Hand-over note: servo motor for a robot joint

The customer builds joint drives for a large robot manufacturer, which asks for 2 % off every January. They need an AC servo motor with a holding brake, an absolute encoder and the gearbox's input pinion on its shaft. It drives the lower axes of a heavy six-axis robot.

**Volume and cost:** 6,000 a year. Works cost has to come in under 540 euros.

**Drive:** 4.5 kW at 200 V: 21.5 N m at 2,000 rpm, 55 N m peak, 3,000 rpm top. Their amplifier gives 26 A continuous and 110 A peak. It must run smoothly at creeping speed.

**Brake:** holds 25 N m with the power off, even when worn. It must release on 24 V less 10 %.

**Position:** 17 bits absolute over a 5 V serial link; turns are counted on a 3.6 V battery.

**Mounting:** a 220 mm square pad with a 200 H7 bore, 6 mm deep, and four M12 bolts on a 235 circle, tightened with a key from the motor's side.

**Room:** 230 mm behind the pad. The receptacles may reach 185 mm from the shaft's axis. In front, past the 200 bore, there is a hole 80 mm across; it ends 125 mm from the pad.

**Pinion:** ten teeth, module 2, shift 0.4. Two or three wheels share it, 85 to 101 mm from the pad. Allow 784 N sideways and 294 N along the shaft.

**Mass:** 27 kg at most; two people lift it in.

**Surroundings:** 40 °C, no blown air, gearbox grease at the front. IP65 with plugs on, except at the shaft's exit.

**Harness:** its plugs fit MIL-DTL-5015 receptacles 24-11P and 20-29P, and come from above.

**Our side:** we are a motor maker. Our winding machines take wire up to 1.2 mm, and nobody is free for hand winding.

---

**Short room, wide pad**

21.5 N m at 2,000 rpm is 4.5 kW. The pad is wide and the room behind it short, so I put the torque into diameter. The rotor is 112.8 mm across and 45 long. Rated torque asks for a shear of 21.5 / (2π × 0.0564² × 0.045) = 24 kPa at its surface, and peak for 61 kPa. A slimmer rotor of 80 mm would need 45 × (56.4/40)² = 89 mm of core. That makes the motor about 252 mm long, and the limit is 230.

**Thin wire for a 200 V supply**

The stator has twelve teeth with one coil on each, and the rotor eight poles. Coils that span a whole pole would cross at their ends and need hands to place them, which we don't have. A needle can wind single teeth through a 4 mm slot mouth, if 3 mm stays free between neighbouring coils.

Each phase has four coils of 110 turns in parallel. In series, they would need a quarter of the turns in 2 mm wire, which our machines can't take. In parallel, 1.0 mm wire carries 23.5 / 4 = 5.9 A, or 7.5 A/mm². Four stamped copper hoops in a moulded carrier join the coils in star, so nobody has to dress the wires.

Cold, the winding induces 187 V between phases at 3,000 rpm. That gives √3 × 187/314 × 23.5 = 24 N m at 23.5 A. I expect 22 N m with magnets at 100 °C, and 57 N m at 100 A with the iron saturated. Both still have to be tested.

**Magnets that neither fly off nor cog**

Twelve teeth and eight poles cog 24 times a turn, every 15°. I therefore split the magnets into two rows, 7.5° apart, so that the two ripples oppose each other. One magnet of 25 g pulls outward with 0.025 × 0.0535 × 314² = 132 N at top speed. Glue and a 0.4 mm aramid band hold it. The band leaves 0.6 mm to the stator.

**A brake nested at both ends**

Six springs clamp a lined disc between an armature and a fixed plate, and a 24 V coil pulls the armature back. Each spring has a rate of 81,500 × 1.8⁴ / (8 × 7.6³ × 6) = 40.6 N/mm and gives 200 N when fitted. New, the brake holds 2 × 0.3 × 1,200 × 0.0515 = 37 N m. At the lowest friction of 0.26 and a worn gap of 0.42 mm, it still holds 30.5 N m.

The brake is 45 mm long. Its yoke sits over the rear bearing's hub for 10 mm, and its fixed plate lies inside the ring of winding joints, whose resin reaches 11 mm back past the plate's front face. Stacked end to end, the same pieces would make the motor 229 mm long and leave 1 mm of the room.

At 120 °C and 21.6 V the coil should give 475 ampere-turns, against 255 needed when new. Spacers graded in 0.02 mm steps set the 0.2 mm gap, because linings and glue vary.

**Heat without a fan**

I estimate a loss of 390 W at rated load. It has to leave through frame and flange, so filled epoxy is cast round the whole winding and the core is shrunk into an aluminium frame. The fit is 0.25 mm on 186. At 150 °C the frame opens by 186 × 23×10⁻⁶ × 130 = 0.56 mm and drops over the core. About 0.11 mm of grip is left at rated load. The winding should reach 125 °C, within class F.

**A frame that lets the key past**

The frame is sawn from one extruded profile. A die-cast tube 127 mm long would need 3.3 mm of draft on each side, all of it to be turned out of the bore. The extrusion brings its corner channels, hollow chambers and tie-bolt ways for nothing, which serves the price. The channels lie at 103 mm radius and the M12 bolts at 117.5, so an 18 mm head clears the frame by 5.5 mm.

Front flange, rear bracket, encoder cover and connector block are die-cast in A380, because 6,000 a year pays for the dies. They are turned or milled only at fits and joint faces. Shrinking warps the frame, so its spigot seats are turned last, true to the stator's bore. Four M6 × 140 bolts clamp bracket, frame and flange.

**Shaft, bearings and a separate pinion**

With 784 N at the wheels, the front bearing carries 784 × 243 / 130.5 = 1,460 N. A 6308, rated at about 41 kN, has a fatigue life of over 150,000 hours at 2,000 rpm, so grease will set its life. It is held both ways and takes the 294 N. The rear 6206 floats against a wave washer.

Teeth cut on the shaft would force the whole 189.5 mm shaft into case-hardening steel and scrap it when they wear. I use a C45 shaft, a shrunk collar and a hardened pinion in 16MnCr5, held by four M6 screws. The collar's 0.05 mm fit holds over 300 N m, and the screwed joint about 4 × 12.5 kN × 0.15 × 0.026 m = 195 N m.

The side forces of two or three wheels cancel. One wheel alone would load the teeth with 21.5 / (0.01 × cos 20°) = 2,290 N and bend the shaft's nose with 47 MPa at its shoulder. At peak that becomes about 120 MPa there, and about 156 in the pinion where its tooth gaps run out. The flanks stay as hobbed and hardened. That saves a grinding step and costs some quietness.

**The encoder at the hot end**

An optical disc gives the 17 bits, and a magnet with a battery-fed counter is to keep the turns. The encoder has its own bearings and sits in a 1:10 taper in the shaft's tail. A thin torque plate stops its body from turning but gives along the shaft. I expect about 100 °C there, so its parts must be 105 °C grades. A JST PH plug and socket are catalogued only to 85 °C and would fall 15 °C short, so the harness's six wires are soldered straight into the board. To change the encoder, they must be unsoldered at the signal receptacle.

**Leads and plugs**

Phase leads of 3.5 mm² leave the resin, bow round the brake and rise through a window into the connector block. Their slack lets the receptacle be lifted for soldering. The brake has its own small plug under the window. The encoder's harness stays inside its cover, and has slack enough for its receptacle to be lifted and soldered too. Earth goes to a screw on the bare frame.

**Building it upright**

The brake is built and tested on the rear bracket. The potted stator goes over it, then the rotor with the front flange, on guide rods. The shaft is turned until the hub's teeth drop into the disc. Encoder, wiring and covers follow, and the pinion comes last. The encoder and the pinion can be changed without opening the motor.

**Against the brief**

- Rated torque, 22 N m at 23.5 A: to be tested; the estimate leaves little to spare.
- Peak torque, 57 N m at 100 A: to be tested.
- 3,000 rpm: to be tested; 187 V induced leaves little of the 200 V. What the winding's inductance takes of it must be worked out first; if too much, the coils need fewer turns.
- Smooth running: to be tested.
- Brake: met, 30.5 N m worn against 25. Release at 21.6 V: to be tested, also at 0.42 mm, the widest gap that the coil should still close.
- 17 bits: to be tested; the chosen disc has them. The 5 V serial link and the turns counted on the battery: missed so far, as the board still lacks their circuits. Before release it must get a processor and a line driver for the link, and a battery-fed counter with sensors that read the ring magnet; their room on the board and their price have to be worked out, and link and count tried.
- Pad, bolts and key access: met, 220 mm square, a 199.98 pilot 4 mm high for the 6 mm bore, four 13.5 holes on 235, and 5.5 mm free beside the heads.
- Room: met, 208 of 230 mm behind the pad and 166 of 185 mm up to the power receptacle's rim; in front 112 of 125 mm deep and 68 of 80 across.
- Pinion and wheels: met, full teeth from 84 to 101 mm.
- Shaft loads: met, 784 × 86.5 / 4,209 = 16 MPa in the nose, and about 21 in the pinion where its tooth gaps run out. Tripled for notches that is 48 and 63, and C45, the weaker steel, bears about 200 in rotating bending. Peak torque adds 61 MPa of shear at the pinion's 16.6 mm root. Along the shaft, the 6308 allows about 12 kN.
- Mass: met, about 24 kg of 27.
- 40 °C without blown air: to be tested. The encoder's parts have only 105 − 100 = 5 °C in hand, its LED and photodiodes still have to be specified for 105 °C, and the winding has no temperature sensor, so the amplifier's overload trip must guard it.
- IP65: to be tested. Grease at the shaft: a fluororubber lip seal, to be tested.
- Harness: met, receptacles 24-11P and 20-29P, both opening upward.
- Winding machines: met, 1.0 mm wire of 1.2 allowed.
- 540 euros: not costed, nor is the 2 % off every January; parts, dies and labour must be priced before release. The extruded frame, machine-wound teeth, stamped hoops and unground flanks serve it.

design.py (build123d, millimetres) builds the pieces and their assembly, and ends with product, the parts list, where each made piece names the folder of its shop programs. Its other words: bodies: what moves as one, the first standing still; joins: how the copies of a body hold; joints: a tree, each at 0 in the pose drawn; after: joints that move first; stops: copies that meet at the end of a range; springs: their two ends; cables: drawn only; order: each copy with the way it comes from, and how far; show: about six seconds of the product at work; stands: false if it is held, hung or bolted down; mounted: what a wall, door or bench holds; part_of: the larger machine; in_place: wound, tied or threaded where it sits; carries: the load of its use; yearly: how many are made in a year; spec: the ratings, loads, sizes and flows of such a product; drives: what moves each axis; tolerances: datums, sizes and fits that matter, by piece. Part 1 of 3:

FILE: design.py
"""Flat AC servo motor for a robot axis: 4.5 kW, 200 V, with holding brake, absolute encoder and input pinion."""

import functools
import math

from build123d import *

# The shaft lies along +x. A station (..._AT) is an x, measured from the mounting face.
# Round pieces have the shaft's axis as their z, and y upward.

# Mounting flange: 220 square, pilot 200 h7, four M12 bolts on a 235 circle
FLANGE_W, FLANGE_T, FLANGE_CORNERS, FLANGE_EDGE = 220, 16, 270, 1
AXIS_Z = FLANGE_W / 2
PILOT_D, PILOT_BORE, PILOT_H = 199.98, 188, 4
MOUNT_HOLE, MOUNT_CIRCLE = 13.5, 235
MOUNT_SINK = 14.3  # both mouths of each hole are broken
RECESS_AT, FACE_RIB_AT, FACE_RIB_W = -2.5, 3, 4.5
BOSS_D, BOSS_AT = 70, 5
FLANGE_WALL, FLANGE_RIM, WEB_RIB_W, WEB_RIB_AT, HUB_D, HUB_END_AT = 4, 3, 3, -19, 100, -38.5
MOUNT_BOSS, TIE_BOSS, DOWEL_BOSS, LAND_D = 22, 12, 7, 194
STOCK, DRAFT, CORE_DRAFT = 0.6, 1.5, 2.5  # machining stock and draft of the die castings

# Frame: a flat band on each side, two grooves beside it, and a channel behind each mounting bolt
FRAME_W, FRAME_L, CHANNEL_R = 218, 127, 103
LOBE_HALF, LOBE_FLAT, LOBE_SHOULDER = 66, 53.5, 99
GROOVES = [(26, 40, 5, 2), (43, 50, 4, 1)]  # from, to, depth, slope of the flanks
FRAME_END_AT = -FLANGE_T - FRAME_L
EXTRUDED_BORE, SPIGOT_SEAT, SPIGOT_H, SPIGOT_BORE, SPIGOT_PLAY = 182, 187, 5, 182, 0.01  # seats H6, spigots js6
SEAT_STOCK = 0.2  # the shrink fit warps the frame, so its seats and joint faces are sized last, from the stator's bore
CHAMBER, CHAMBER_R = [(30, 70), (61, 70), (61, 96.5), (55.5, 100.5), (30, 100.5)], 99
CORD, REBATE_W, REBATE_H = 2, 2.7, 1.5  # O-rings and their rebates
TIE_R, TIE_ANGLE, TIE_L, TIE_WAY = 106.5, 61, 140, 7.5  # four M6 tie bolts
DOWEL_D, DOWEL_L, DOWEL_R, DOWEL_IN, DOWEL_DEPTH, DOWEL_PLAY = 4, 10, 102.5, 6.5, 7.5, 0.3  # each is tight in one piece, and only clocks the other
WINDOW_L, WINDOW_W, WINDOW_R, WINDOW_EDGE, WINDOW_AT = 22, 23, 6, 0.5, -125.5  # way for the leads and the brake's plug
ANCHOR_D, ANCHOR_W, ANCHOR_AT = 190, 3, -95  # groove that keys the stator's resin into the frame

# Rear bracket, measured from its joint face
BRACKET_T, BRACKET_EDGE = 10, 2
BRACKET_WALL, DISH_D, DISH_FOOT_D, DISH_H = 4, 152, 188, 21
COVER_PILOT, COVER_PILOT_BORE, COVER_PILOT_H, SHAFT_HOLE = 88, 73, 3, 21
REAR_HUB_D, BRAKE_SEAT, BRAKE_BOSS, COVER_BOSS = 71, 5, 12, 7
COVER_BOSS_H = 13  # from the cover's seat; the bosses keep the cover screws' holes blind
BRACKET_END_AT = FRAME_END_AT - DISH_H

# Encoder cover
COVER_D, COVER_L, COVER_EDGE, PEDESTAL_W, PEDESTAL_H, PEDESTAL_EDGE = 91, 43.2, 7, 39, 64.2, 1.5
COVER_WALL, COVER_FLANGE_D, COVER_FLANGE_T, COVER_SCREW_R, PEDESTAL_ROOF, PEDESTAL_HOLE = 3, 120, 5, 54, 4, 27
SCREW_RIB_Y, SCREW_RIB_H = 10.8, 11.5  # ribs in which the receptacle's threads end blind

# Receptacles to MIL-DTL-5015: size 24 (1 1/2-18 UNEF) and size 20 (1 1/4-18 UNEF)
POWER = dict(flange=44.5, thick=3.2, holes=34.9, hole=3.7, thread=38.1, nose=35.6, bore=33.2, high=20.6, back=32)
SIGNAL = dict(flange=38.1, thick=3, holes=29.4, hole=3.2, thread=31.75, nose=29.5, bore=27, high=19, back=25.5)
POWER_AT, SIGNAL_AT = -120.5, -188
BACK_SHELL, CUP_END, INSERT_TOP, PIN_BELOW = 8, 13, 8, 2.5
PIN_ROW, PHASE_PITCH, SMALL_PITCH, PHASE_PIN, SMALL_PIN, SIGNAL_PIN = 8, 9.4, 6.3, 3.6, 2.4, 1.6
SIGNAL_RINGS = [(0, 1), (4.8, 5), (9.6, 11)]  # radius and number of pins
GASKET_T, GASKET_FITTED = 1, 0.8

# Connector block: rear, front and half width, at its foot and at its top
BLOCK_H, BLOCK_FOOT, BLOCK_TOP, BLOCK_CORNER = 32, (-22.5, 28, 25.5), (-21.75, 21.75, 21.75), 3.5
BLOCK_WALL, BLOCK_ROOF, BLOCK_HOLE, BLOCK_ARM, BLOCK_WEB, BLOCK_POCKET = 3, 4, 33, 12, 2, 25
GASKET_BED = BLOCK_ARM + BLOCK_WEB + 0.2  # half width of the gasket's recess; the corners stand on the bare frame, which earths the block
EARTH_X, LUG_ANGLE = 19, 130  # earth screw ahead of the block's middle
LUG, LOCK_WASHER = dict(ring=8, hole=4.3, thick=1, reach=14, barrel=6, bore=3.6), (7.6, 4.6, 0.9)  # DIN 46234 4-6, DIN 127 M4
BLOCK_Z = AXIS_Z + FRAME_W / 2
POWER_Z = BLOCK_Z + BLOCK_H + GASKET_FITTED
SIGNAL_Z = AXIS_Z + PEDESTAL_H + GASKET_FITTED
COVER_AT = BRACKET_END_AT - GASKET_FITTED

# Stator: 12 teeth, four coils of 110 turns in parallel to a phase, in star
# With the magnets at 100 C it gives 22 N m at 23.5 A and 57 N m at 100 A peak; cold, it induces 187 V between phases at 3000 rpm
# At rated load it loses about 390 W through frame and flange; in air of 40 C the core reaches 105 C, and the potted winding 125 C: class F
TEETH, SHEET, SHEETS, STACK_AT = 12, 0.5, 90, -43
STATOR_D, STATOR_BORE = 186, 114
SHRINK_FIT = 0.25  # the frame goes on at 150 C; at rated load 0.11 is left, which holds over 1000 N m
CLOCK_W, CLOCK_DEPTH, CLOCK_ANGLE = 6, 1.5, 315  # notch by which the winder and the shrinking arbor clock the core
TOOTH_W, SHOE_BACK, SLOT_FLOOR, SLOT_MOUTH, SLOT_CORNER, SLOT_APEX = 17, 59.5, 81, 4, 0.7, 2
LINER_T, LINER_BEND, LINER_SHOE, LINER_OVER = 0.25, 0.5, 5.8, 2.5  # one liner a slot, which stands out at both ends of the core
SADDLE_H, SADDLE_EDGE, CHEEK_T, CAP_H, CAP_INNER_W, CAP_OUTER_W = 3.5, 1, 2, 13, 27, 40  # tooth insulators
PEG_R, PEG_D, PEG_L, PEG_HOLE, POST_D = 87, 3, 3, 3.2, 6.4  # pegs locate the insulators on the core, and the carrier in their posts
NEEDLE_LANE = 3  # free between two coils, for a needle of 2.5; the wire fills 54 % of a coil's side
TAIL_Y, NOTCH_W, COIL_BUILD, WIRE_D = 9.5, 2.5, (7.5, 9), 1.06
BAR_T, BAR_H, BAR_ARC, BAR_START, BAR_PITCH, STAR_R = 1, 4, 354, 273, 3.6, 79.4  # bus bars
TAB_H, TAIL_TAB, LEAD_TAB, TAB_CORNER = 6.5, 4, 7, 0.5  # the tabs stand 6 clear of the carrier, for the brazing tongs
LEAD_D, LEAD_ANGLES = 3.2, {"U": 30, "V": 0, "W": 150}  # where the phase leads leave their bars
CARRIER_H, CARRIER_FLOOR, CARRIER_GROOVE, TAIL_HOLE, TAIL_FUNNEL = 6, 1.5, 1.6, 1.5, 2.7
GATES, GATE_FLAT = 4, 0.6  # flats on the carrier's rim keep the gates' vestiges off the frame's bore
RESIN_COVER, RESIN_LEVEL_AT = 1, -114  # filled epoxy covers coils and joints, and stays below the window
STACK_L = SHEET * SHEETS
STACK_END_AT = STACK_AT - STACK_L
CARRIER_AT = STACK_END_AT - CAP_H
TOOTH_ANGLES = [(k + 0.5) * 360 / TEETH for k in range(TEETH)]
BAR_R = {name: STAR_R + k * BAR_PITCH for k, name in enumerate(("Star", "U", "W", "V"))}

# Rotor: 8 poles in two rows, stepped against cogging
POLES, SKEW, CORE_D, CORE_BORE, CORE_FIT = 8, 7.5, 102, 42, 0.07
MAGNET_T, MAGNET_EDGE, MAGNET_ARC, BAND_T, LOCATOR_W, LOCATOR_H = 5, 1.8, 40.5, 0.4, 3.6, 1
CORE_HOLE, CORE_HOLE_R = 13, 35
RING_D, RING_T, RING_HOLE, RING_HOLE_R, RING_HOLES = 111, 3, 4, 47, 12  # balance rings
ROTOR_ANGLE = 83  # where the keys stand

# Bearings, seal and circlips: bore, outside, width
FRONT_BEARING, FRONT_BEARING_AT = (40, 90, 23), -8  # 6308
REAR_BEARING, REAR_BEARING_AT = (30, 62, 16), -142  # 6206
SEAL, SEAL_AT, SEAL_SHOULDER, CLIP_ROOM, CLIP_ROOM_AT = (40, 62, 7), -2.3, 56, 80, -5  # DIN 3760
WAVE_OD, WAVE_ID, WAVE_T, WAVE_H = 61.6, 52.3, 0.7, 2.8
WAVE_PRESS = 0.3  # drawn that far into the bearing; free, it stands 4.5 high
FRONT_CLIP = dict(groove=37.5, slot=1.85, thick=1.75, lug=6, back=4.4, hole=2.5, wide=5, gap=5.6)  # DIN 471 40
HUB_CLIP = dict(groove=33, slot=1.6, thick=1.5, lug=5.6, back=3.9, hole=2.5, wide=5, gap=4.9)  # DIN 471 35
BORE_CLIP = dict(groove=93.5, slot=3.15, thick=3, lug=8.6, back=7.6, hole=3.5, gap=11)  # DIN 472 90
SEAT_FIT = 0.01  # k5 under the bearings
FRONT_BEARING_END_AT = FRONT_BEARING_AT - FRONT_BEARING[2]
WAVE_AT = REAR_BEARING_AT - REAR_BEARING[2] - WAVE_H

# Shaft
NOSE_D, NOSE_END_AT, NOSE_FILLET, SHOULDER_D, NECK_D = 35, 24.5, 1, 50, 41
TRACK_D = SEAL[0] - 0.04  # the bearing slides over the seal's track
HUB_SEAT_D, TAIL_D, TAIL_END_AT = 35, 20, -165
TAPER_D, TAPER_L, TAPER, TAPER_RELIEF, TAPER_DRAW = 12, 10, 0.1, 2, 0.15  # 1:10 seat of the encoder, drawn tight by its bolt
NOSE_KEY = dict(w=10, h=8, l=16, shaft=5, hub=3.3)  # DIN 6885 AB, in a seat that is open at the end
HUB_KEY = dict(w=10, h=8, l=16, shaft=5, hub=3.3)  # DIN 6885 A
NOSE_THREAD, TAIL_THREAD = 16, 25  # depths of the M10 thread by which the rotor is lowered into the stator, and of the M5 thread

# Collar and pinion
# The pinion drives two or three wheels at once, whose side forces cancel; one wheel alone would bend the nose with 47 MPa at rated torque, and 120 at peak
COLLAR_D, COLLAR_AT, COLLAR_T = 64, 6.5, 11
COLLAR_PILOT, COLLAR_L, REGISTER_L, REGISTER_CORNER = 62, 18.5, 7, 0.5  # the collar's front end centres the pinion's flange
COLLAR_FIT = 0.05
PINION_FLANGE_D, PINION_FLANGE_T, PINION_SCREW_R, PINION_HUB_D = 68, 14, 26, 39
PINION_HUB_END, PINION_CONE_END, PINION_TEETH_END, PINION_L, PINION_TIP_D = 36, 51, 86, 94, 15
MODULE, PINION_TEETH, SHIFT, PRESSURE_ANGLE, BACKLASH, PINION_D = 2, 10, 0.4, 20, 0.1, 24.4
HOB_D, RUN_OUT = 56, 15  # the gaps run out in the hob's arc, and end at the cone's foot
PINION_AT = COLLAR_AT + COLLAR_L - REGISTER_L

# Brake: six springs of 200 N on two faces at 52 mm hold 37 N m at a friction of 0.3, and 32 to 45 over the linings' range
# At 120 C and 21.6 V the coil gives 475 ampere-turns; the armature needs 255 when new, and still pulls in at a gap of 0.42
# The bonded disc is measured, and spacers graded in steps of 0.02 set the gap
BRAKE_D, YOKE_T, COIL_R, COIL_DEPTH, POTTING = 148, 25, (47, 60), 19, 1.5
AIR_GAP, ARMATURE_T, ARMATURE_BORE, PLATE_T, PLATE_BORE = 0.2, 7.6, 74, 5.6, 80
DISC_D, DISC_T, LINING_T, LINING_BORE, BOND = 118, 2.3, 2, 88, 0.05
SPLINES, SPLINE_ROOT, SPLINE_TIP, SPLINE_W, SPLINE_PLAY, BRAKE_HUB_L, BRAKE_HUB_AT = 16, 64, 70, 6, 0.2, 18, -103
BRAKE_SCREW_R, BRAKE_SCREW_ANGLE, SPACER_D, SPACER_PLAY, SPACER_SEAT, SPACER_SUNK = 66, 30, 10, 0.3, 10.1, 3
SPRINGS, SPRING_R, POCKET_D, POCKET_DEPTH = 6, 67, 10, 17.5
SPRING_D, SPRING_WIRE, SPRING_COILS, SPRING_FREE = 9.4, 1.8, 6, 22.6
LEAD_HOLE, LEAD_HOLE_Z, SLEEVE = 5, 17, (4.9, 4, 9)
BRAKE_PLUG = dict(d=8, bore=6, socket=6, deep=5, head=6, key=1.2)  # two poles, in the yoke's rim under the window
YOKE_AT = FRAME_END_AT - BRAKE_SEAT
ARMATURE_AT = YOKE_AT + YOKE_T + AIR_GAP
DISC_AT = ARMATURE_AT + ARMATURE_T + LINING_T + BOND
PLATE_AT = DISC_AT + DISC_T + BOND + LINING_T
SPACER_L = round(PLATE_AT - YOKE_AT - YOKE_T + SPACER_SUNK, 2)

# Encoder; its heights run rearward from the torque plate's seat
ENCODER_AT = BRACKET_END_AT - COVER_PILOT_H
LEAF_T, LEAF_HUB, LEAF_BORE, LEAF_ARMS, LEAF_EAR_R, LEAF_SCREW_R = 0.3, 50, 26, (27.5, 32), 39.5, 20
BODY_D, BODY_BOSS_D, BODY_BOSS_H, BODY_FLOOR, BODY_H, BODY_ROOM = 70, 52, 1.8, 14.5, 21.7, 55
SMALL_BEARING, SMALL_BEARINGS, BODY_SHOULDER = (12, 21, 5), (1, 9), 19  # 6801
SPINDLE_NECK, SPINDLE_FLANGE, SPINDLE_FLANGE_H, SPINDLE_BORE = 14, 24, (15.5, 17), 6.2
JACK_D, JACK_L, JACK_CORE = 6, 8, 5.1  # with the M5 bolt out, an M6 screw jacks the encoder off its taper
CODE_DISC_D, CODE_DISC_BORE, CODE_DISC_T, COUNT_MAGNET_D, COUNT_MAGNET_T = 44, 14.3, 1, 20, 3  # the bore leaves room to centre the disc by its tracks
TRACK_R, LAMP_HOLE, LAMP_SEAT, LAMP_SLOT, LAMP_WIRE_R, LAMP_WIRE_HOLE, LAMP_LEGS = 18, 3.1, 4.8, 5, 25, 4, 2.54
LENS_D, LENS_EDGE, LENS_T, LENS_SEAT, LIGHT_WELL, LIGHT_WELL_FOOT = 6, 1.5, 2.46, 13.5, 5, 7  # f 10, with the lamp's chip in its focus
ARRAY_W, ARRAY_H, GRATING_T = 7, 2.8, 0.5
BOARD_D, BOARD_T, BOARD_BORE, BOARD_SCREW_R, BOARD_HOLE, BOARD_SCREW_ANGLE = 69, 1.6, 14, 31, 2.7, 30
BOARD_PIN_D, BOARD_PIN_L, BOARD_PIN_HOLE = 2, 6, 2.05  # two dowels locate board and grating
HARNESS_Y, HARNESS_PITCH, HARNESS_WAYS, HARNESS_HOLE, STORE_AT, STORE_SIZE = 21, 2, 6, 0.7, (0, -20), (13.5, 7)
SPINDLE_END = SPINDLE_FLANGE_H[1] + CODE_DISC_T + COUNT_MAGNET_T

# Screws: head diameter, head height, key
CAP_HEADS = {3: (5.5, 3, 2.5), 4: (7, 4, 3), 5: (8.5, 5, 4), 6: (10, 6, 5)}  # ISO 4762
PAN_HEADS = {2.5: (5, 2.1), 3: (5.6, 2.4), 4: (8, 3.1)}  # ISO 7045
SUNK_HEAD, SUNK_H = 13.44, 3.72  # ISO 10642 M6
PITCH = {2.5: 0.45, 3: 0.5, 4: 0.7, 5: 0.8, 6: 1, 10: 1.5}
CLEAR = {2.5: 2.9, 3: 3.4, 4: 4.5, 6: 6.6}
TAPPED = dict(tie=10.5, brake=11.7, cover=8.5, leaf=8.5, block=10, earth=9, pedestal=7.5, board=6, body=6)  # thread depths

UP, DOWN = (Align.CENTER, Align.CENTER, Align.MIN), (Align.CENTER, Align.CENTER, Align.MAX)


def polar(radius, angle):
    return radius * math.cos(math.radians(angle)), radius * math.sin(math.radians(angle))


def circle_of(radius, count, start=0):
    return [polar(radius, start + k * 360 / count) for k in range(count)]


def square_of(side):
    return circle_of(side / math.sqrt(2), 4, 45)


def lean(height, angle=DRAFT):
    return height * math.tan(math.radians(angle))


MOUNT_HOLES = circle_of(MOUNT_CIRCLE / 2, 4, 45)
TIE_HOLES = circle_of(TIE_R, 4, TIE_ANGLE)
DOWEL_HOLE = (0, -DOWEL_R)
COVER_HOLES = circle_of(COVER_SCREW_R, 4, 45)
BRAKE_HOLES = circle_of(BRAKE_SCREW_R, 3, BRAKE_SCREW_ANGLE)
SPRING_HOLES = circle_of(SPRING_R, SPRINGS)
PINION_HOLES = circle_of(PINION_SCREW_R, 4, 45)
EAR_HOLES = circle_of(LEAF_EAR_R, 2)
LEAF_HOLES = circle_of(LEAF_SCREW_R, 2, 90)
BOARD_HOLES = circle_of(BOARD_SCREW_R, 3, BOARD_SCREW_ANGLE)
BOARD_PINS = circle_of(BOARD_SCREW_R, 2)
HARNESS_HOLES = [((k - (HARNESS_WAYS - 1) / 2) * HARNESS_PITCH, HARNESS_Y) for k in range(HARNESS_WAYS)]


def outline(points, plane=Plane.XZ):
    """A closed sketch through (x, y) or (x, y, corner radius); by default half a section, to revolve."""
    with BuildSketch(plane) as sketch:
        corners = [p[:2] for p in points]
        area = sum(a[0] * b[1] - a[1] * b[0] for a, b in zip(corners, corners[1:] + corners[:1]))
        Polygon(*(corners if area > 0 else corners[::-1]), align=None)
        for x, y, *radius in points:
            if radius:
                fillet(sketch.vertices().sort_by_distance((x, y, 0))[0], radius[0])
    return sketch.sketch


def ring(outer, inner, plane=Plane.XY):
    with BuildSketch(plane) as sketch:
        Circle(outer / 2)
        Circle(inner / 2, mode=Mode.SUBTRACT)
    return sketch.sketch


def sharp_corners(sketch):
    """The vertices of a sketch at which two edges meet at an angle."""
    ways = {}
    for edge in sketch.edges():
        for end in (0, 1):
            ways.setdefault(tuple(round(c, 2) + 0 for c in edge @ end), []).append(edge % end)
    sharp = [Vector(p) for p, pair in ways.items() if len(pair) == 2 and abs(pair[0].dot(pair[1])) < 0.99]
    return [v for v in sketch.vertices() if any(math.dist(tuple(v), tuple(p)) < 0.02 for p in sharp)]


def drill_depth(d, thread):
    """How deep the tap drill's full diameter goes for a blind thread."""
    return thread + 2 * PITCH[d]


def tapped_hole(d, thread):
    """A blind thread from z = 0 downward, with the tap drill's run-out and point."""
    core, deep = (d - PITCH[d]) / 2, drill_depth(d, thread)
    with BuildPart() as hole:
        revolve(outline([(0, 1), (d / 2, 1), (d / 2, -thread), (core, -thread), (core, -deep), (0, -deep - lean(core, 20))]), Axis.Z)
    return hole.part


def core_pin(d, depth):
    """A cored lead for a drill, from z = 0 downward."""
    with BuildPart() as pin:
        Cone(d / 2 - lean(depth), d / 2, depth, align=DOWN)
    return pin.part


def facing_down(z):
    return Plane(origin=(0, 0, z), x_dir=(-1, 0, 0), z_dir=(0, 0, -1))


def mirrored(points):
    """Points of the xy plane as they lie on a plane that faces down."""
    return [(-x, y) for x, y in points]


# ---------------------------------------------------------------- housing


def flange_outline(inset=0, plane=Plane.XY):
    with BuildSketch(plane) as sketch:
        Rectangle(FLANGE_W - 2 * inset, FLANGE_W - 2 * inset)
        Circle(FLANGE_CORNERS / 2 - inset, mode=Mode.INTERSECT)
        fillet(sketch.vertices(), 8 - inset)
    return sketch.sketch


# Turned faces of the front flange, as (radius, station)
FLANGE_FACE = [(PILOT_BORE / 2 - 1, PILOT_H), (PILOT_D / 2 - 0.5, PILOT_H), (PILOT_D / 2, PILOT_H - 0.5), (PILOT_D / 2, 0), (FLANGE_CORNERS / 2 + 1, 0)]
FLANGE_SEAL_BORE = [(SEAL[1] / 2 + 0.4, BOSS_AT), (SEAL[1] / 2, BOSS_AT - 1), (SEAL[1] / 2, SEAL_AT), (SEAL_SHOULDER / 2, SEAL_AT), (SEAL_SHOULDER / 2, CLIP_ROOM_AT - 1)]
SPIGOT_R = (SPIGOT_SEAT - SPIGOT_PLAY) / 2
FLANGE_BACK = [(SPIGOT_BORE / 2 - 1, -FLANGE_T - SPIGOT_H), (SPIGOT_R - 0.6, -FLANGE_T - SPIGOT_H), (SPIGOT_R, -FLANGE_T - SPIGOT_H + 1),
               (SPIGOT_R, -FLANGE_T), (FLANGE_CORNERS / 2 + 1, -FLANGE_T)]
FLANGE_BEARING_BORE = [(FRONT_BEARING[1] / 2 + 0.6, HUB_END_AT), (FRONT_BEARING[1] / 2, HUB_END_AT + 1), (FRONT_BEARING[1] / 2, FRONT_BEARING_AT),
                       (CLIP_ROOM / 2 - 1, FRONT_BEARING_AT)]


@functools.cache
def front_flange_casting():
    back, web = -FLANGE_T - STOCK, RECESS_AT - FLANGE_WALL
    seal, bearing, spigot = SEAL[1] / 2 - STOCK, FRONT_BEARING[1] / 2 - STOCK, -FLANGE_T - SPIGOT_H - STOCK
    with BuildPart() as casting:
        extrude(flange_outline(plane=Plane.XY.offset(back)), amount=-back - FLANGE_EDGE)
        draft(casting.faces().filter_by(Plane.XY, reverse=True), facing_down(-FLANGE_EDGE), DRAFT)
        extrude(flange_outline(plane=Plane.XY.offset(-FLANGE_EDGE)), amount=FLANGE_EDGE + STOCK, taper=40)
        with BuildSketch(Plane.XY.offset(back)) as pockets:  # cored from behind
            add(flange_outline(FLANGE_RIM))
            Circle(LAND_D / 2, mode=Mode.SUBTRACT)
            for radius, angle, boss in ((MOUNT_CIRCLE / 2, 45, MOUNT_BOSS), (TIE_R, TIE_ANGLE, TIE_BOSS)):
                with PolarLocations(radius, 4, angle):
                    Circle(boss / 2, mode=Mode.SUBTRACT)
                    Rectangle(4 * boss, WEB_RIB_W, mode=Mode.SUBTRACT)
            with Locations(DOWEL_HOLE):
                Rectangle(DOWEL_BOSS, 2 * DOWEL_BOSS, mode=Mode.SUBTRACT)
            fillet(sharp_corners(pockets), 0.8)
        extrude(amount=-back - FLANGE_WALL, mode=Mode.SUBTRACT)
        draft(casting.faces(Select.LAST).filter_by(Plane.XY, reverse=True), facing_down(back), DRAFT)
        Cylinder(PILOT_BORE / 2 + 1, 3 * FLANGE_T, mode=Mode.SUBTRACT)
        revolve(outline([  # seal boss, recess, pilot ring, spigot, web and bearing hub
            (seal, BOSS_AT + STOCK), (BOSS_D / 2 - 0.3, BOSS_AT + STOCK), (BOSS_D / 2, RECESS_AT, 1.5),
            (PILOT_BORE / 2 - 0.4, RECESS_AT, 1), (PILOT_BORE / 2, PILOT_H + STOCK), (PILOT_D / 2 + STOCK - 0.2, PILOT_H + STOCK), (PILOT_D / 2 + STOCK, STOCK),
            (LAND_D / 2 - 1, -2), (LAND_D / 2 - 1, back), (SPIGOT_R + STOCK + 0.2, back), (SPIGOT_R + STOCK, spigot), (SPIGOT_BORE / 2 + 0.6, spigot), (SPIGOT_BORE / 2, web, 1.5),
            (HUB_D / 2 + 0.7, web, 1.5), (HUB_D / 2, HUB_END_AT - STOCK), (bearing + 0.3, HUB_END_AT - STOCK), (bearing - 0.4, FRONT_BEARING_AT - STOCK, 0.8),
            (CLIP_ROOM / 2, FRONT_BEARING_AT - STOCK), (CLIP_ROOM / 2 - 0.3, CLIP_ROOM_AT, 1), (SEAL_SHOULDER / 2 - 1, CLIP_ROOM_AT),
            (SEAL_SHOULDER / 2 - STOCK, SEAL_AT + STOCK), (seal - 0.4, SEAL_AT + STOCK, 0.8)]), Axis.Z)
        with BuildSketch(Plane.XY.offset(RECESS_AT)):  # ribs in the recess
            with PolarLocations((BOSS_D + PILOT_BORE) / 4, 4, 45):
                Rectangle((PILOT_BORE - BOSS_D) / 2 + 4, FACE_RIB_W)
        extrude(amount=FACE_RIB_AT - RECESS_AT, taper=8)
        with BuildSketch(facing_down(web)):  # ribs behind the web
            with PolarLocations((HUB_D + SPIGOT_BORE) / 4 + 0.25, 8, 22.5):
                Rectangle((SPIGOT_BORE - HUB_D) / 2 + 3, WEB_RIB_W + 1)
        extrude(amount=web - WEB_RIB_AT, taper=CORE_DRAFT)
        with Locations(*[(x, y, back) for x, y in MOUNT_HOLES]):
            Cone(MOUNT_HOLE / 2 - 0.3, MOUNT_HOLE / 2 - 0.8, STOCK - back, align=UP, mode=Mode.SUBTRACT)
        with Locations(facing_down(back)):
            for holes, d in ((TIE_HOLES, 4.6), ([DOWEL_HOLE], 3.3)):
                with Locations(*mirrored(holes)):
                    add(core_pin(d, -back - FLANGE_WALL), mode=Mode.SUBTRACT)
    return casting.part


def make_front_flange():
    with BuildPart() as flange:
        add(front_flange_casting())
        revolve(outline([*FLANGE_FACE, (FLANGE_FACE[-1][0], 10), (FLANGE_FACE[0][0], 10)]), Axis.Z, mode=Mode.SUBTRACT)
        revolve(outline([(0, 10), (BOSS_D / 2 + 1, 10), (BOSS_D / 2 + 1, BOSS_AT), *FLANGE_SEAL_BORE, (0, CLIP_ROOM_AT - 1)]), Axis.Z, mode=Mode.SUBTRACT)
        revolve(outline([*FLANGE_BACK, (FLANGE_BACK[-1][0], -30), (FLANGE_BACK[0][0], -30)]), Axis.Z, mode=Mode.SUBTRACT)
        revolve(outline([(0, -45), (HUB_D / 2 + 1, -45), (HUB_D / 2 + 1, HUB_END_AT), *FLANGE_BEARING_BORE, (0, FRONT_BEARING_AT)]), Axis.Z, mode=Mode.SUBTRACT)
        with Locations((0, 0, FRONT_BEARING_END_AT)):
            Cylinder(BORE_CLIP["groove"] / 2, BORE_CLIP["slot"], align=DOWN, mode=Mode.SUBTRACT)
        with Locations(Plane.XY, facing_down(-FLANGE_T)), Locations(*MOUNT_HOLES):
            CounterSinkHole(MOUNT_HOLE / 2, MOUNT_SINK / 2, counter_sink_angle=90)
        with Locations(facing_down(-FLANGE_T)):
            with Locations(*mirrored(TIE_HOLES)):
                add(tapped_hole(6, TAPPED["tie"]), mode=Mode.SUBTRACT)
            with Locations(DOWEL_HOLE):
                Hole(DOWEL_D / 2, DOWEL_DEPTH)
    return flange.part


def body_outline(inset=0, plane=Plane.XY):
    half, flat, shoulder, top = LOBE_HALF - inset, LOBE_FLAT - 0.35 * inset, LOBE_SHOULDER - 0.5 * inset, FRAME_W / 2 - inset
    side = [(half, -shoulder), (half, shoulder), (flat, top), (-flat, top)]
    with BuildSketch(plane) as sketch:
        Circle(CHANNEL_R - inset)
        for turn in (0, 90):
            Polygon(*side, *[(-x, -y) for x, y in side], align=None, rotation=turn)
        fillet(sketch.vertices().filter_by(lambda v: math.hypot(v.X, v.Y) < CHANNEL_R + 1), 5 + inset)
        fillet(sharp_corners(sketch), 4)
    return sketch.sketch


@functools.cache
def frame_section():
    with BuildSketch() as section:
        add(body_outline())
        top = FRAME_W / 2
        for turn in range(0, 360, 90):
            for side in (1, -1):
                for start, end, depth, slope in GROOVES:
                    groove = [(start, top + 1), (start, top), (start + slope, top - depth), (end - slope, top - depth), (end, top), (end, top + 1)]
                    add(outline([(side * u, v) for u, v in groove], Plane.XY), rotation=turn, mode=Mode.SUBTRACT)
        fillet(sharp_corners(section), 1)
        with BuildSketch(mode=Mode.PRIVATE) as chamber:  # four lobes are hollow
            Polygon(*mirrored(CHAMBER)[::-1], align=None)
            Circle(CHAMBER_R, mode=Mode.SUBTRACT)
            fillet(chamber.vertices(), 2.5)
        with PolarLocations(0, 4):
            add(chamber.sketch, mode=Mode.SUBTRACT)
        with Locations(*TIE_HOLES):  # the other four bear the tie bolts
            Circle(TIE_WAY / 2, mode=Mode.SUBTRACT)
        Circle(EXTRUDED_BORE / 2, mode=Mode.SUBTRACT)
    return section.sketch


def frame_mouth(z, way):
    """O-ring rebate and spigot seat at one end of the frame; way points inward."""
    seat = SPIGOT_SEAT / 2
    return [(seat + REBATE_W, z), (seat + REBATE_W, z + way * REBATE_H), (seat, z + way * REBATE_H)]


# The frame's z runs forward from its rear end
STATOR_STOP = STACK_AT - FRAME_END_AT
FRAME_REAR_BORE = [*frame_mouth(0, 1), (SPIGOT_SEAT / 2, STATOR_STOP - STACK_L - 4), (STATOR_D / 2, STATOR_STOP - STACK_L - 2), (STATOR_D / 2, STATOR_STOP),
                   (EXTRUDED_BORE / 2 - 0.5, STATOR_STOP)]
FRAME_FRONT_BORE = [*frame_mouth(FRAME_L, -1), (SPIGOT_SEAT / 2, FRAME_L - SPIGOT_H - 1), (EXTRUDED_BORE / 2 - 0.5, FRAME_L - SPIGOT_H - 1)]
WINDOW_Z, ANCHOR_Z, POWER_ON_FRAME = (station - FRAME_END_AT for station in (WINDOW_AT, ANCHOR_AT, POWER_AT))


def make_frame():
    with BuildPart() as frame:
        extrude(frame_section(), amount=FRAME_L)
        revolve(outline([(0, 0), *FRAME_REAR_BORE, *FRAME_FRONT_BORE[::-1], (0, FRAME_L)]), Axis.Z, mode=Mode.SUBTRACT)
        with Locations((0, 0, ANCHOR_Z)):
            Cylinder(ANCHOR_D / 2, ANCHOR_W, align=DOWN, mode=Mode.SUBTRACT)
        top = Plane(origin=(0, FRAME_W / 2, POWER_ON_FRAME), x_dir=(0, 0, 1), z_dir=(0, 1, 0))
        with BuildSketch(top):
            with Locations((WINDOW_AT - POWER_AT, 0)):
                RectangleRounded(WINDOW_L, WINDOW_W, WINDOW_R)
        extrude(amount=-FRAME_W / 4, mode=Mode.SUBTRACT)
        chamfer(frame.edges(Select.LAST).filter_by(lambda e: e.center().Y > FRAME_W / 2 - 0.01), WINDOW_EDGE)
        with Locations(top):
            with Locations(*square_of(POWER["holes"])):
                add(tapped_hole(3, TAPPED["block"]), mode=Mode.SUBTRACT)
            with Locations((EARTH_X, 0)):
                add(tapped_hole(4, TAPPED["earth"]), mode=Mode.SUBTRACT)
        for z, d in ((0, DOWEL_D), (FRAME_L, DOWEL_D + DOWEL_PLAY)):
            with Locations((*DOWEL_HOLE, z)):
                Hole(d / 2, DOWEL_DEPTH)
    return frame.part


# Turned faces of the rear bracket, as (radius, z from its joint face)
BEARING_FLOOR = WAVE_AT - FRAME_END_AT
BRACKET_FACE = [(SPIGOT_BORE / 2 - 1, SPIGOT_H), (SPIGOT_R - 0.6, SPIGOT_H), (SPIGOT_R, SPIGOT_H - 1), (SPIGOT_R, 0), (FRAME_W / 2 + 14, 0)]
BRACKET_BORE = [(REAR_BEARING[1] / 2 + 0.6, SPIGOT_H), (REAR_BEARING[1] / 2, SPIGOT_H - 1), (REAR_BEARING[1] / 2, BEARING_FLOOR), (SHAFT_HOLE / 2, BEARING_FLOOR),
                (SHAFT_HOLE / 2, -DISH_H - 1)]
COVER_SPIGOT_R = COVER_PILOT / 2 - 0.05
BRACKET_BACK = [(COVER_PILOT_BORE / 2 - 1, -DISH_H - COVER_PILOT_H), (COVER_SPIGOT_R - 0.4, -DISH_H - COVER_PILOT_H), (COVER_SPIGOT_R, -DISH_H - COVER_PILOT_H + 0.4),
                (COVER_SPIGOT_R, -DISH_H), (DISH_D / 2 + 2, -DISH_H)]
BRAKE_PILOT = REAR_HUB_D - 0.1


@functools.cache
def rear_bracket_casting():
    floor, back, top, bore = BRACKET_WALL - DISH_H, -DISH_H - STOCK, SPIGOT_H + STOCK, REAR_BEARING[1] / 2 - STOCK
    with BuildPart() as casting:
        extrude(body_outline(plane=Plane.XY.offset(-BRACKET_T)), amount=BRACKET_T + STOCK)
        draft(casting.faces().filter_by(Plane.XY, reverse=True), facing_down(0), DRAFT)
        fillet(casting.faces().sort_by(Axis.Z)[0].edges(), BRACKET_EDGE)
        extrude(body_outline(BRACKET_WALL, Plane.XY.offset(-BRACKET_T)), amount=BRACKET_T - BRACKET_WALL, taper=CORE_DRAFT, mode=Mode.SUBTRACT)
        Cylinder(SPIGOT_BORE / 2 + 2, 3 * BRACKET_T, mode=Mode.SUBTRACT)
        revolve(outline([  # bearing hub, dish, spigot and the cover's pilot
            (bore + 0.2, top), (REAR_HUB_D / 2 + 0.2, top), (REAR_HUB_D / 2 + 0.8, floor, 1.5), (DISH_D / 2 - 2, floor, 4), (SPIGOT_BORE / 2, -1.5, 2),
            (SPIGOT_BORE / 2 + 0.4, top), (SPIGOT_R + STOCK, top), (SPIGOT_R + STOCK + 0.3, STOCK), (DISH_FOOT_D / 2, -BRACKET_WALL), (DISH_D / 2 - STOCK, back),
            (COVER_PILOT / 2 + STOCK, back), (COVER_PILOT / 2 + STOCK - 0.2, back - COVER_PILOT_H), (COVER_PILOT_BORE / 2 + 0.3, back - COVER_PILOT_H),
            (COVER_PILOT_BORE / 2, -DISH_H, 1), (SHAFT_HOLE / 2 - 1, -DISH_H), (SHAFT_HOLE / 2 - STOCK, BEARING_FLOOR + STOCK), (bore - 0.5, BEARING_FLOOR + STOCK, 0.8)]), Axis.Z)
        with BuildSketch(Plane.XY.offset(floor - 1)):
            with PolarLocations((REAR_HUB_D + DISH_D) / 4 - 1, 6, BRAKE_SCREW_ANGLE):
                Rectangle((DISH_D - REAR_HUB_D) / 2 + 2, WEB_RIB_W + 0.5)
        extrude(amount=-floor - BRAKE_SEAT - 4, taper=CORE_DRAFT)
        for holes, d, top in ((BRAKE_HOLES, BRAKE_BOSS, STOCK - BRAKE_SEAT), (COVER_HOLES, COVER_BOSS, COVER_BOSS_H - DISH_H)):
            with Locations(*[(x, y, floor - 1) for x, y in holes]):
                Cone(d / 2 + lean(top - floor, CORE_DRAFT), d / 2, top - floor + 1, align=UP)
        with Locations(*[(x, y, STOCK - BRAKE_SEAT) for x, y in BRAKE_HOLES]):
            add(core_pin(4.6, drill_depth(6, TAPPED["brake"])), mode=Mode.SUBTRACT)
    return casting.part


def make_rear_bracket():
    with BuildPart() as bracket:
        add(rear_bracket_casting())
        revolve(outline([*BRACKET_FACE, (BRACKET_FACE[-1][0], 10), (BRACKET_FACE[0][0], 10)]), Axis.Z, mode=Mode.SUBTRACT)
        revolve(outline([(0, 10), (REAR_HUB_D / 2 + 2, 10), (REAR_HUB_D / 2 + 2, SPIGOT_H), *BRACKET_BORE, (0, -DISH_H - 1)]), Axis.Z, mode=Mode.SUBTRACT)
        revolve(outline([*BRACKET_BACK, (BRACKET_BACK[-1][0], -30), (BRACKET_BACK[0][0], -30)]), Axis.Z, mode=Mode.SUBTRACT)
        extrude(ring(BRAKE_D + 2, BRAKE_PILOT, Plane.XY.offset(-BRAKE_SEAT)), amount=2 * SPIGOT_H, mode=Mode.SUBTRACT)  # the brake's seat and pilot
        chamfer([e for e in bracket.edges().filter_by(GeomType.CIRCLE).group_by(Axis.Z)[-1] if abs(e.radius - BRAKE_PILOT / 2) < 0.01], 0.5)
        with Locations(*[(x, y, -BRAKE_SEAT) for x, y in BRAKE_HOLES]):
            add(tapped_hole(6, TAPPED["brake"]), mode=Mode.SUBTRACT)
        with Locations(*TIE_HOLES):
            Hole(CLEAR[6] / 2)
        with Locations(DOWEL_HOLE):
            Hole((DOWEL_D + DOWEL_PLAY) / 2)
        with Locations(facing_down(-DISH_H)):
            with Locations(*COVER_HOLES):
                add(tapped_hole(4, TAPPED["cover"]), mode=Mode.SUBTRACT)
            with Locations(*[(x, y, COVER_PILOT_H) for x, y in EAR_HOLES]):
                add(tapped_hole(3, TAPPED["leaf"]), mode=Mode.SUBTRACT)
    return bracket.part


# The cover's z runs rearward from its seat
SIGNAL_ON_COVER = COVER_AT - SIGNAL_AT
PEDESTAL = Plane(origin=(0, PEDESTAL_H, SIGNAL_ON_COVER), x_dir=(0, 0, 1), z_dir=(0, 1, 0))


def pedestal_outline(top, corner, z=0):
    """The pedestal's section at z, lower by that much at its top."""
    half, high = PEDESTAL_W / 2 + lean(COVER_L - z), PEDESTAL_H - top + lean(COVER_L - z)
    return outline([(-half, 0), (half, 0), (half, high, corner), (-half, high, corner)], Plane.XY.offset(z))


def pedestal_room(z=0):
    half, rib, low, high = [size + lean(COVER_L - z) for size in (PEDESTAL_W / 2 - COVER_WALL, SCREW_RIB_Y, PEDESTAL_H - SCREW_RIB_H, PEDESTAL_H - PEDESTAL_ROOF)]
    side = [(half, 0), (half, low, 1.5), (rib, low, 1), (rib, high, 1.5)]
    return outline([*side, *[(-x, *rest) for x, *rest in side[::-1]]], Plane.XY.offset(z))


def cover_room():
    inner, deep = COVER_D / 2 - COVER_WALL, COVER_L - COVER_WALL
    with BuildPart() as room:
        loft([pedestal_room(-STOCK), pedestal_room(deep)], ruled=True)
        revolve(outline([(0, -STOCK), (inner + lean(deep), -STOCK), (inner, deep, COVER_EDGE - COVER_WALL), (0, deep)]), Axis.Z)
    return room.part


@functools.cache
def encoder_cover_casting():
    with BuildPart() as casting:
        extrude(pedestal_outline(-STOCK, 4.5, -STOCK), amount=COVER_L + STOCK - 0.2, taper=DRAFT)
        fillet(casting.faces().sort_by(Axis.Z)[-1].edges().filter_by(lambda e: e.center().Y > 1), PEDESTAL_EDGE)
        revolve(outline([(0, -STOCK), (COVER_FLANGE_D / 2, -STOCK), (COVER_FLANGE_D / 2 - 0.3, COVER_FLANGE_T),
                         (COVER_D / 2 + lean(COVER_L - COVER_FLANGE_T), COVER_FLANGE_T, 1), (COVER_D / 2, COVER_L, COVER_EDGE), (0, COVER_L)]), Axis.Z)
        add(cover_room(), mode=Mode.SUBTRACT)
    return casting.part


def make_encoder_cover():
    with BuildPart() as cover:
        add(encoder_cover_casting())
        split(bisect_by=Plane.XY, keep=Keep.TOP)
        split(bisect_by=PEDESTAL, keep=Keep.BOTTOM)
        Cylinder(COVER_PILOT / 2, COVER_PILOT_H, align=UP, mode=Mode.SUBTRACT)
        with Locations(*COVER_HOLES):
            Hole(CLEAR[4] / 2)
        with Locations(PEDESTAL):
            Hole(PEDESTAL_HOLE / 2, SCREW_RIB_H + 1)
            with Locations(*square_of(SIGNAL["holes"])):
                add(tapped_hole(3, TAPPED["pedestal"]), mode=Mode.SUBTRACT)
    return cover.part


def make_cover_gasket():
    with BuildPart() as gasket:
        with BuildSketch():
            Circle(COVER_FLANGE_D / 2)
            add(pedestal_outline(lean(COVER_L), 3))
            Circle(COVER_PILOT / 2 + 0.2, mode=Mode.SUBTRACT)
            add(pedestal_room(), mode=Mode.SUBTRACT)
            with Locations(*COVER_HOLES):
                Circle(CLEAR[4] / 2, mode=Mode.SUBTRACT)
        extrude(amount=GASKET_T)
    return gasket.part


def block_sizes(z):
    """Rear, front and half width of the connector block at a height."""
    return [a + (b - a) * z / BLOCK_H for a, b in zip(BLOCK_FOOT, BLOCK_TOP)]


def block_outline(z):
    rear, front, half = block_sizes(z)
    return outline([(x, y, BLOCK_CORNER) for x, y in ((rear, -half), (front, -half), (front, half), (rear, half))], Plane.XY.offset(z))


def block_room(z):
    """A cross: webs wall the four screws off from the leads."""
    rear, front, half = block_sizes(z)
    rear, front, half, arm = rear + BLOCK_WALL + lean(z, 0.6), front - BLOCK_WALL, half - BLOCK_WALL, BLOCK_ARM - lean(z, 2)
    side = [(rear, arm, 2), (-arm, arm, 4), (-arm, half, 2), (arm, half, 2), (arm, arm, 4), (front, arm, 2)]
    return outline([*side, *[(x, -y, r) for x, y, r in side[::-1]]], Plane.XY.offset(z))


def block_pocket(z, corner):
    """Cored round the screw at that corner."""
    rear, front, half = block_sizes(z)
    web, x, y = BLOCK_ARM + BLOCK_WEB + lean(z, 1), (front if corner[0] > 0 else -rear) - BLOCK_WALL, half - BLOCK_WALL
    return outline([(math.copysign(u, corner[0]), math.copysign(v, corner[1]), 1.8) for u, v in ((web, web), (x, web), (x, y), (web, y))], Plane.XY.offset(z))


def block_core():
    with BuildPart() as core:
        loft([block_room(-STOCK), block_room(BLOCK_H - BLOCK_ROOF)], ruled=True)
        fillet(core.faces().sort_by(Axis.Z)[-1].edges(), 1)
        for corner in square_of(POWER["holes"]):
            loft([block_pocket(-STOCK, corner), block_pocket(BLOCK_POCKET, corner)], ruled=True)
    return core.part


@functools.cache
def connector_block_casting():
    with BuildPart() as casting:
        loft([block_outline(-STOCK), block_outline(BLOCK_H + STOCK)], ruled=True)
        add(block_core(), mode=Mode.SUBTRACT)
        with Locations((0, 0, BLOCK_H - BLOCK_ROOF)):
            Cone(BLOCK_HOLE / 2, BLOCK_HOLE / 2 + 0.3, BLOCK_ROOF + STOCK, align=UP, mode=Mode.SUBTRACT)
    return casting.part


def make_connector_block():
    with BuildPart() as block:
        add(connector_block_casting())
        split(bisect_by=Plane.XY, keep=Keep.TOP)
        split(bisect_by=Plane.XY.offset(BLOCK_H), keep=Keep.BOTTOM)
        with PolarLocations(0, 2, 0, 180):
            Box(4 * BLOCK_FOOT[1], 2 * GASKET_BED, GASKET_FITTED, align=UP, mode=Mode.SUBTRACT)
        with Locations(*square_of(POWER["holes"])):
            Hole(CLEAR[3] / 2)
    return block.part


def make_block_gasket():
    with BuildPart() as gasket:
        with BuildSketch() as cross:
            with PolarLocations(0, 2, 0, 180):
                Rectangle(4 * BLOCK_FOOT[1], 2 * (BLOCK_ARM + BLOCK_WEB))
            add(block_outline(0), mode=Mode.INTERSECT)
            fillet(cross.vertices(), 1.8)
            add(block_room(0), mode=Mode.SUBTRACT)
        extrude(amount=GASKET_T)
    return gasket.part


# ---------------------------------------------------------------- stator


def slot_outline():
    """One slot, about +x."""
    half = 180 / TEETH
    turned = lambda t, w: tuple(Vector(t, w).rotate(Axis.Z, -half))[:2]
    tip = SHOE_BACK * math.tan(math.radians(half)) - SLOT_MOUTH / 2 / math.cos(math.radians(half))
    side = [(STATOR_BORE / 2 - 2, -SLOT_MOUTH / 2), (*turned(SHOE_BACK, tip), 0.5), (*turned(SHOE_BACK, TOOTH_W / 2), SLOT_CORNER), (*turned(SLOT_FLOOR, TOOTH_W / 2), SLOT_CORNER)]
    return outline([*side, (SLOT_FLOOR / math.cos(math.radians(half)), 0, SLOT_APEX), *[(x, -y, *r) for x, y, *r in side[::-1]]], Plane.XY)


def make_stator_lamination():
    with BuildPart() as lamination:
        with BuildSketch():
            add(ring(STATOR_D + SHRINK_FIT, STATOR_BORE))
            with PolarLocations(0, TEETH):
                add(slot_outline(), mode=Mode.SUBTRACT)
            with PolarLocations(PEG_R, TEETH, TOOTH_ANGLES[0]):
                Circle(PEG_HOLE / 2, mode=Mode.SUBTRACT)
            with PolarLocations(STATOR_D / 2, 1, 180 - CLOCK_ANGLE):
                RectangleRounded(2 * CLOCK_DEPTH, CLOCK_W, 0.5, mode=Mode.SUBTRACT)
        extrude(amount=SHEET)
    return lamination.part


def on_tooth(angle, x, y):
    return tuple(Vector(x, y).rotate(Axis.Z, angle))[:2]


LINER_L = STACK_L + 2 * LINER_OVER
COIL_SPAN, COIL_CORE = (SHOE_BACK + LINER_T, SLOT_FLOOR - LINER_T), TOOTH_W / 2 + LINER_T


def liner_face(inset):
    """The liner's line round the slot beside a tooth along +x, that far off the iron."""
    shoe, floor, flank, bend = SHOE_BACK + inset, SLOT_FLOOR - inset, TOOTH_W / 2 + inset, LINER_BEND + LINER_T - inset
    side = [(shoe, TOOTH_W / 2 + LINER_SHOE), (shoe, flank, bend), (floor, flank, bend)]
    return [*side, (floor, lean(floor, 180 / TEETH), SLOT_APEX + LINER_T - inset), *[(*on_tooth(360 / TEETH, x, -y), *r) for x, y, *r in side[::-1]]]


def make_slot_liner():
    """Folded film that lines one slot from shoe to shoe."""
    with BuildPart() as liner:
        extrude(outline([*liner_face(0), *liner_face(LINER_T)[::-1]], Plane.XY), amount=LINER_L)
    return liner.part


CHEEKS = [(SHOE_BACK - CHEEK_T / 2, CAP_INNER_W), (SLOT_FLOOR + CHEEK_T / 2, CAP_OUTER_W)]  # middle and width


def post_outline():
    with BuildSketch() as post:
        with Locations((PEG_R, 0)):
            Circle(POST_D / 2)
            Rectangle(PEG_R - CHEEKS[1][0], CHEEK_T, align=(Align.MAX, Align.CENTER))
    return post.sketch


def peg():
    """From z = 0 downward."""
    with BuildPart() as part:
        Cylinder(PEG_D / 2, PEG_L, align=DOWN)
        chamfer(part.edges().group_by(Axis.Z)[0], 0.4)
    return part.part


def make_tooth_insulator():
    """Caps one end of a tooth, which lies along +x below z = 0. It stands between the ends of two liners."""
    with BuildPart() as cap:
        with BuildSketch():
            for x, width in CHEEKS:
                with Locations((x, 0)):
                    Rectangle(CHEEK_T, width)
            add(post_outline())
        extrude(amount=CAP_H, taper=1)
        with BuildSketch(Plane.YZ.offset(CHEEKS[0][0])) as saddle:
            Rectangle(TOOTH_W, SADDLE_H, align=(Align.CENTER, Align.MIN))
            fillet(saddle.vertices().group_by(Axis.Y)[-1], SADDLE_EDGE)
        extrude(amount=CHEEKS[1][0] - CHEEKS[0][0])
        with BuildSketch(Plane.YZ.offset(SLOT_FLOOR)):  # notches for the coil's two ends
            with Locations((TAIL_Y, SADDLE_H), (-TAIL_Y, SADDLE_H)):
                Polygon((-NOTCH_W / 2, 0), (NOTCH_W / 2, 0), (NOTCH_W / 2 + 0.3, CAP_H), (-NOTCH_W / 2 - 0.3, CAP_H), align=None)
        extrude(amount=CHEEK_T, mode=Mode.SUBTRACT)
        with Locations((PEG_R, 0)):
            add(peg())
        with Locations((PEG_R, 0, CAP_H)):
            add(core_pin(PEG_HOLE + 0.1, CAP_H - SADDLE_H), mode=Mode.SUBTRACT)
    return cap.part


def coil_body():
    with BuildPart() as body:
        for x, build in zip(COIL_SPAN, COIL_BUILD):
            with BuildSketch(Plane.YZ.offset(x)):
                RectangleRounded(2 * lean(x, 180 / TEETH) - NEEDLE_LANE / math.cos(math.pi / TEETH), STACK_L + 2 * (SADDLE_H + build), build)
        loft(ruled=True)
    return body.part

def make_stator_coil():
    """Wound tight on the liners of a tooth along +x, about the middle of the stack."""
    with BuildPart() as coil:
        add(coil_body())
        with BuildSketch(Plane.YZ):
            RectangleRounded(2 * COIL_CORE, STACK_L + 2 * SADDLE_H, SADDLE_EDGE)
        extrude(amount=SLOT_FLOOR, mode=Mode.SUBTRACT)
        chamfer([edge for face in coil.faces().filter_by(Plane.YZ) for eye in face.inner_wires() for edge in eye.edges()], 0.3)
    return coil.part


def tails():
    """Each coil's two ends: (tooth angle, distance out along the tooth, offset across it, bar). They rise on the inner side of their bars."""
    ends = [(angle, y, bar) for k, angle in enumerate(TOOTH_ANGLES) for y, bar in ((TAIL_Y, "UVW"[k % 3]), (-TAIL_Y, "Star"))]
    return [(angle, math.sqrt((BAR_R[bar] - (BAR_T + WIRE_D) / 2) ** 2 - y**2), y, bar) for angle, y, bar in ends]


TAIL_HOLES = [on_tooth(angle, x, y) for angle, x, y, _ in tails()]
LEAD_FEET = {name: polar(BAR_R[name] - (BAR_T + LEAD_D) / 2, angle) for name, angle in LEAD_ANGLES.items()}
CARRIER_R = (STAR_R - BAR_PITCH + CARRIER_GROOVE / 2, max(BAR_R.values()) + BAR_PITCH - CARRIER_GROOVE / 2)


def tail_funnels():
    with BuildPart() as funnels:
        with Locations(*mirrored(TAIL_HOLES)):
            Cone(TAIL_FUNNEL / 2, TAIL_HOLE / 2, (TAIL_FUNNEL - TAIL_HOLE) / 2, align=UP)
    return funnels.part


def make_bar_carrier():
    slope, half = lean(CARRIER_H, 1), CARRIER_GROOVE / 2
    grooves = [p for r in sorted(BAR_R.values(), reverse=True)
               for p in ((r + half + slope, CARRIER_H), (r + half, CARRIER_FLOOR), (r - half, CARRIER_FLOOR), (r - half - slope, CARRIER_H))]
    with BuildPart() as carrier:
        revolve(outline([(CARRIER_R[0], 0), (CARRIER_R[1], 0), (CARRIER_R[1] - slope, CARRIER_H), *grooves, (CARRIER_R[0] + slope, CARRIER_H)]), Axis.Z)
        with BuildSketch():
            with PolarLocations(CARRIER_R[1], GATES):
                Rectangle(2 * GATE_FLAT, CARRIER_R[1] / 2)
        extrude(amount=CARRIER_H, taper=-1, mode=Mode.SUBTRACT)
        with Locations(*mirrored(TAIL_HOLES)):
            Hole(TAIL_HOLE / 2)
        add(tail_funnels(), mode=Mode.SUBTRACT)
        with PolarLocations(PEG_R, 4, TOOTH_ANGLES[1]):
            add(peg())
    return carrier.part


def bar_tabs(name):
    """A bar's tabs: (angle from its start, width)."""
    tabs = [(angle + math.degrees(math.atan2(y, x)), TAIL_TAB) for angle, x, y, bar in tails() if bar == name]
    tabs += [(LEAD_ANGLES[name], LEAD_TAB)] if name in LEAD_ANGLES else []
    return sorted(((180 - angle - BAR_START) % 360, width) for angle, width in tabs)


def tab_outline(middle, width):
    return [(middle + side * width / 2, height, TAB_CORNER) for side, height in ((-1, BAR_H), (-1, BAR_H + TAB_H), (1, BAR_H + TAB_H), (1, BAR_H))]


@functools.cache
def bus_bar(name):
    """An open hoop of copper strip that begins at +x, with a tab for each wire."""
    radius = BAR_R[name]
    with BuildPart() as bar:
        with BuildSketch(Plane.XZ):
            with Locations((radius, BAR_H / 2)):
                Rectangle(2 * BAR_T, BAR_H)
        revolve(axis=Axis.Z, revolution_arc=BAR_ARC)
        for angle, width in bar_tabs(name):
            foot = width / 2 + 2 * TAB_CORNER
            tab = outline([(-foot, 0), (-foot, BAR_H), *tab_outline(0, width), (foot, BAR_H), (foot, 0)], Plane.YZ.offset(radius))
            extrude(tab.rotate(Axis.Z, angle), amount=0.8 * BAR_T, both=True)
        extrude(ring(2 * radius + BAR_T, 2 * radius - BAR_T), amount=BAR_H + TAB_H + 1, mode=Mode.INTERSECT)
    return bar.part


def make_star_bar():
    return bus_bar("Star")


def make_u_bar():
    return bus_bar("U")


def make_v_bar():
    return bus_bar("V")


def make_w_bar():
    return bus_bar("W")


def wound_tooth():
    """The room that a coil and its two insulators take, about the middle of the stack."""
    with BuildPart() as room:
        with BuildSketch():
            for (x, width), side in zip(CHEEKS, (1, -1)):
                with Locations((x + side * LINER_T / 2, 0)):
                    Rectangle(CHEEK_T + LINER_T, width)
            add(post_outline())
        extrude(amount=STACK_L / 2 + CAP_H, both=True)
        add(coil_body())
    return room.part


def make_stator_resin():
    """Cast under vacuum in the frame, round a mandrel; its z is the station. It also fills the finest gaps."""
    bore, front, rear, well = STATOR_BORE / 2, STACK_AT + CAP_H + RESIN_COVER, CARRIER_AT - RESIN_COVER, CARRIER_R[0] - RESIN_COVER
    seat, lead_in, anchor = SPIGOT_SEAT / 2, [(r, z + FRAME_END_AT) for r, z in FRAME_REAR_BORE[3:5]], ANCHOR_D / 2
    with BuildPart() as resin:
        revolve(outline([(bore, STACK_AT), (EXTRUDED_BORE / 2, STACK_AT), (EXTRUDED_BORE / 2, front), (bore, front)]), Axis.Z)
        revolve(outline([(bore, STACK_END_AT), (bore, rear), (well, rear), (well, RESIN_LEVEL_AT), (seat, RESIN_LEVEL_AT), (seat, ANCHOR_AT - ANCHOR_W), (anchor, ANCHOR_AT - ANCHOR_W),
                         (anchor, ANCHOR_AT), (seat, ANCHOR_AT), *lead_in, (STATOR_D / 2, STACK_END_AT)]), Axis.Z)
        with BuildSketch(Plane.XY.offset(STACK_END_AT)):  # the lanes part the phases
            with PolarLocations(bore + 0.1, TEETH):
                Rectangle(SLOT_FLOOR + 2 - bore, NEEDLE_LANE, align=(Align.MIN, Align.CENTER))
        extrude(amount=STACK_L)
        for room, station in ((wound_tooth(), STACK_AT - STACK_L / 2), (make_slot_liner(), STACK_END_AT - LINER_OVER)):
            with Locations((0, 0, station)), PolarLocations(0, TEETH, TOOTH_ANGLES[0]):
                add(room, mode=Mode.SUBTRACT)
        extrude(ring(2 * CARRIER_R[1], 2 * CARRIER_R[0], Plane.XY.offset(CARRIER_AT)), amount=-CARRIER_H, mode=Mode.SUBTRACT)
        with Locations(facing_down(CARRIER_AT - CARRIER_FLOOR).location * Rot(0, 0, BAR_START)):
            for name in BAR_R:
                add(bus_bar(name), mode=Mode.SUBTRACT)
        with Locations(*[(x, y, CARRIER_AT - CARRIER_H) for x, y in LEAD_FEET.values()]):
            Cylinder(LEAD_D / 2 + 0.1, CAP_H, align=DOWN, mode=Mode.SUBTRACT)
    return resin.part


# ---------------------------------------------------------------- rotor

RING_AT = STACK_AT + RING_T
HUB_END = BRAKE_HUB_AT - BRAKE_HUB_L
HUB_KEY_AT = BRAKE_HUB_AT - BRAKE_HUB_L / 2
# Ground seats: diameter, front station, rear station
SHAFT_SEATS = [(NOSE_D + COLLAR_FIT, NOSE_END_AT, COLLAR_AT), (TRACK_D, COLLAR_AT, FRONT_BEARING_AT + 1), (FRONT_BEARING[0] + SEAT_FIT, FRONT_BEARING_AT + 1, FRONT_BEARING_END_AT),
               (CORE_BORE + CORE_FIT, RING_AT, STACK_END_AT - RING_T - 3.5), (HUB_SEAT_D - 0.02, BRAKE_HUB_AT, REAR_BEARING_AT),
               (REAR_BEARING[0] + SEAT_FIT, REAR_BEARING_AT, REAR_BEARING_AT - REAR_BEARING[2] - 0.5)]
SHAFT_GROOVES = [(FRONT_CLIP, FRONT_BEARING_AT + FRONT_CLIP["slot"]), (HUB_CLIP, HUB_END)]  # circlip and the groove's front wall
SHAFT_KEYS = [({**NOSE_KEY, "l": NOSE_KEY["l"] + NOSE_KEY["w"] / 2}, NOSE_END_AT - NOSE_KEY["l"] / 2 + NOSE_KEY["w"] / 4, NOSE_D), (HUB_KEY, HUB_KEY_AT, HUB_SEAT_D)]
TAPER_BORE = [(TAPER_D / 2, TAIL_END_AT), ((TAPER_D - TAPER * (TAPER_L + TAPER_RELIEF)) / 2, TAIL_END_AT + TAPER_L + TAPER_RELIEF)]
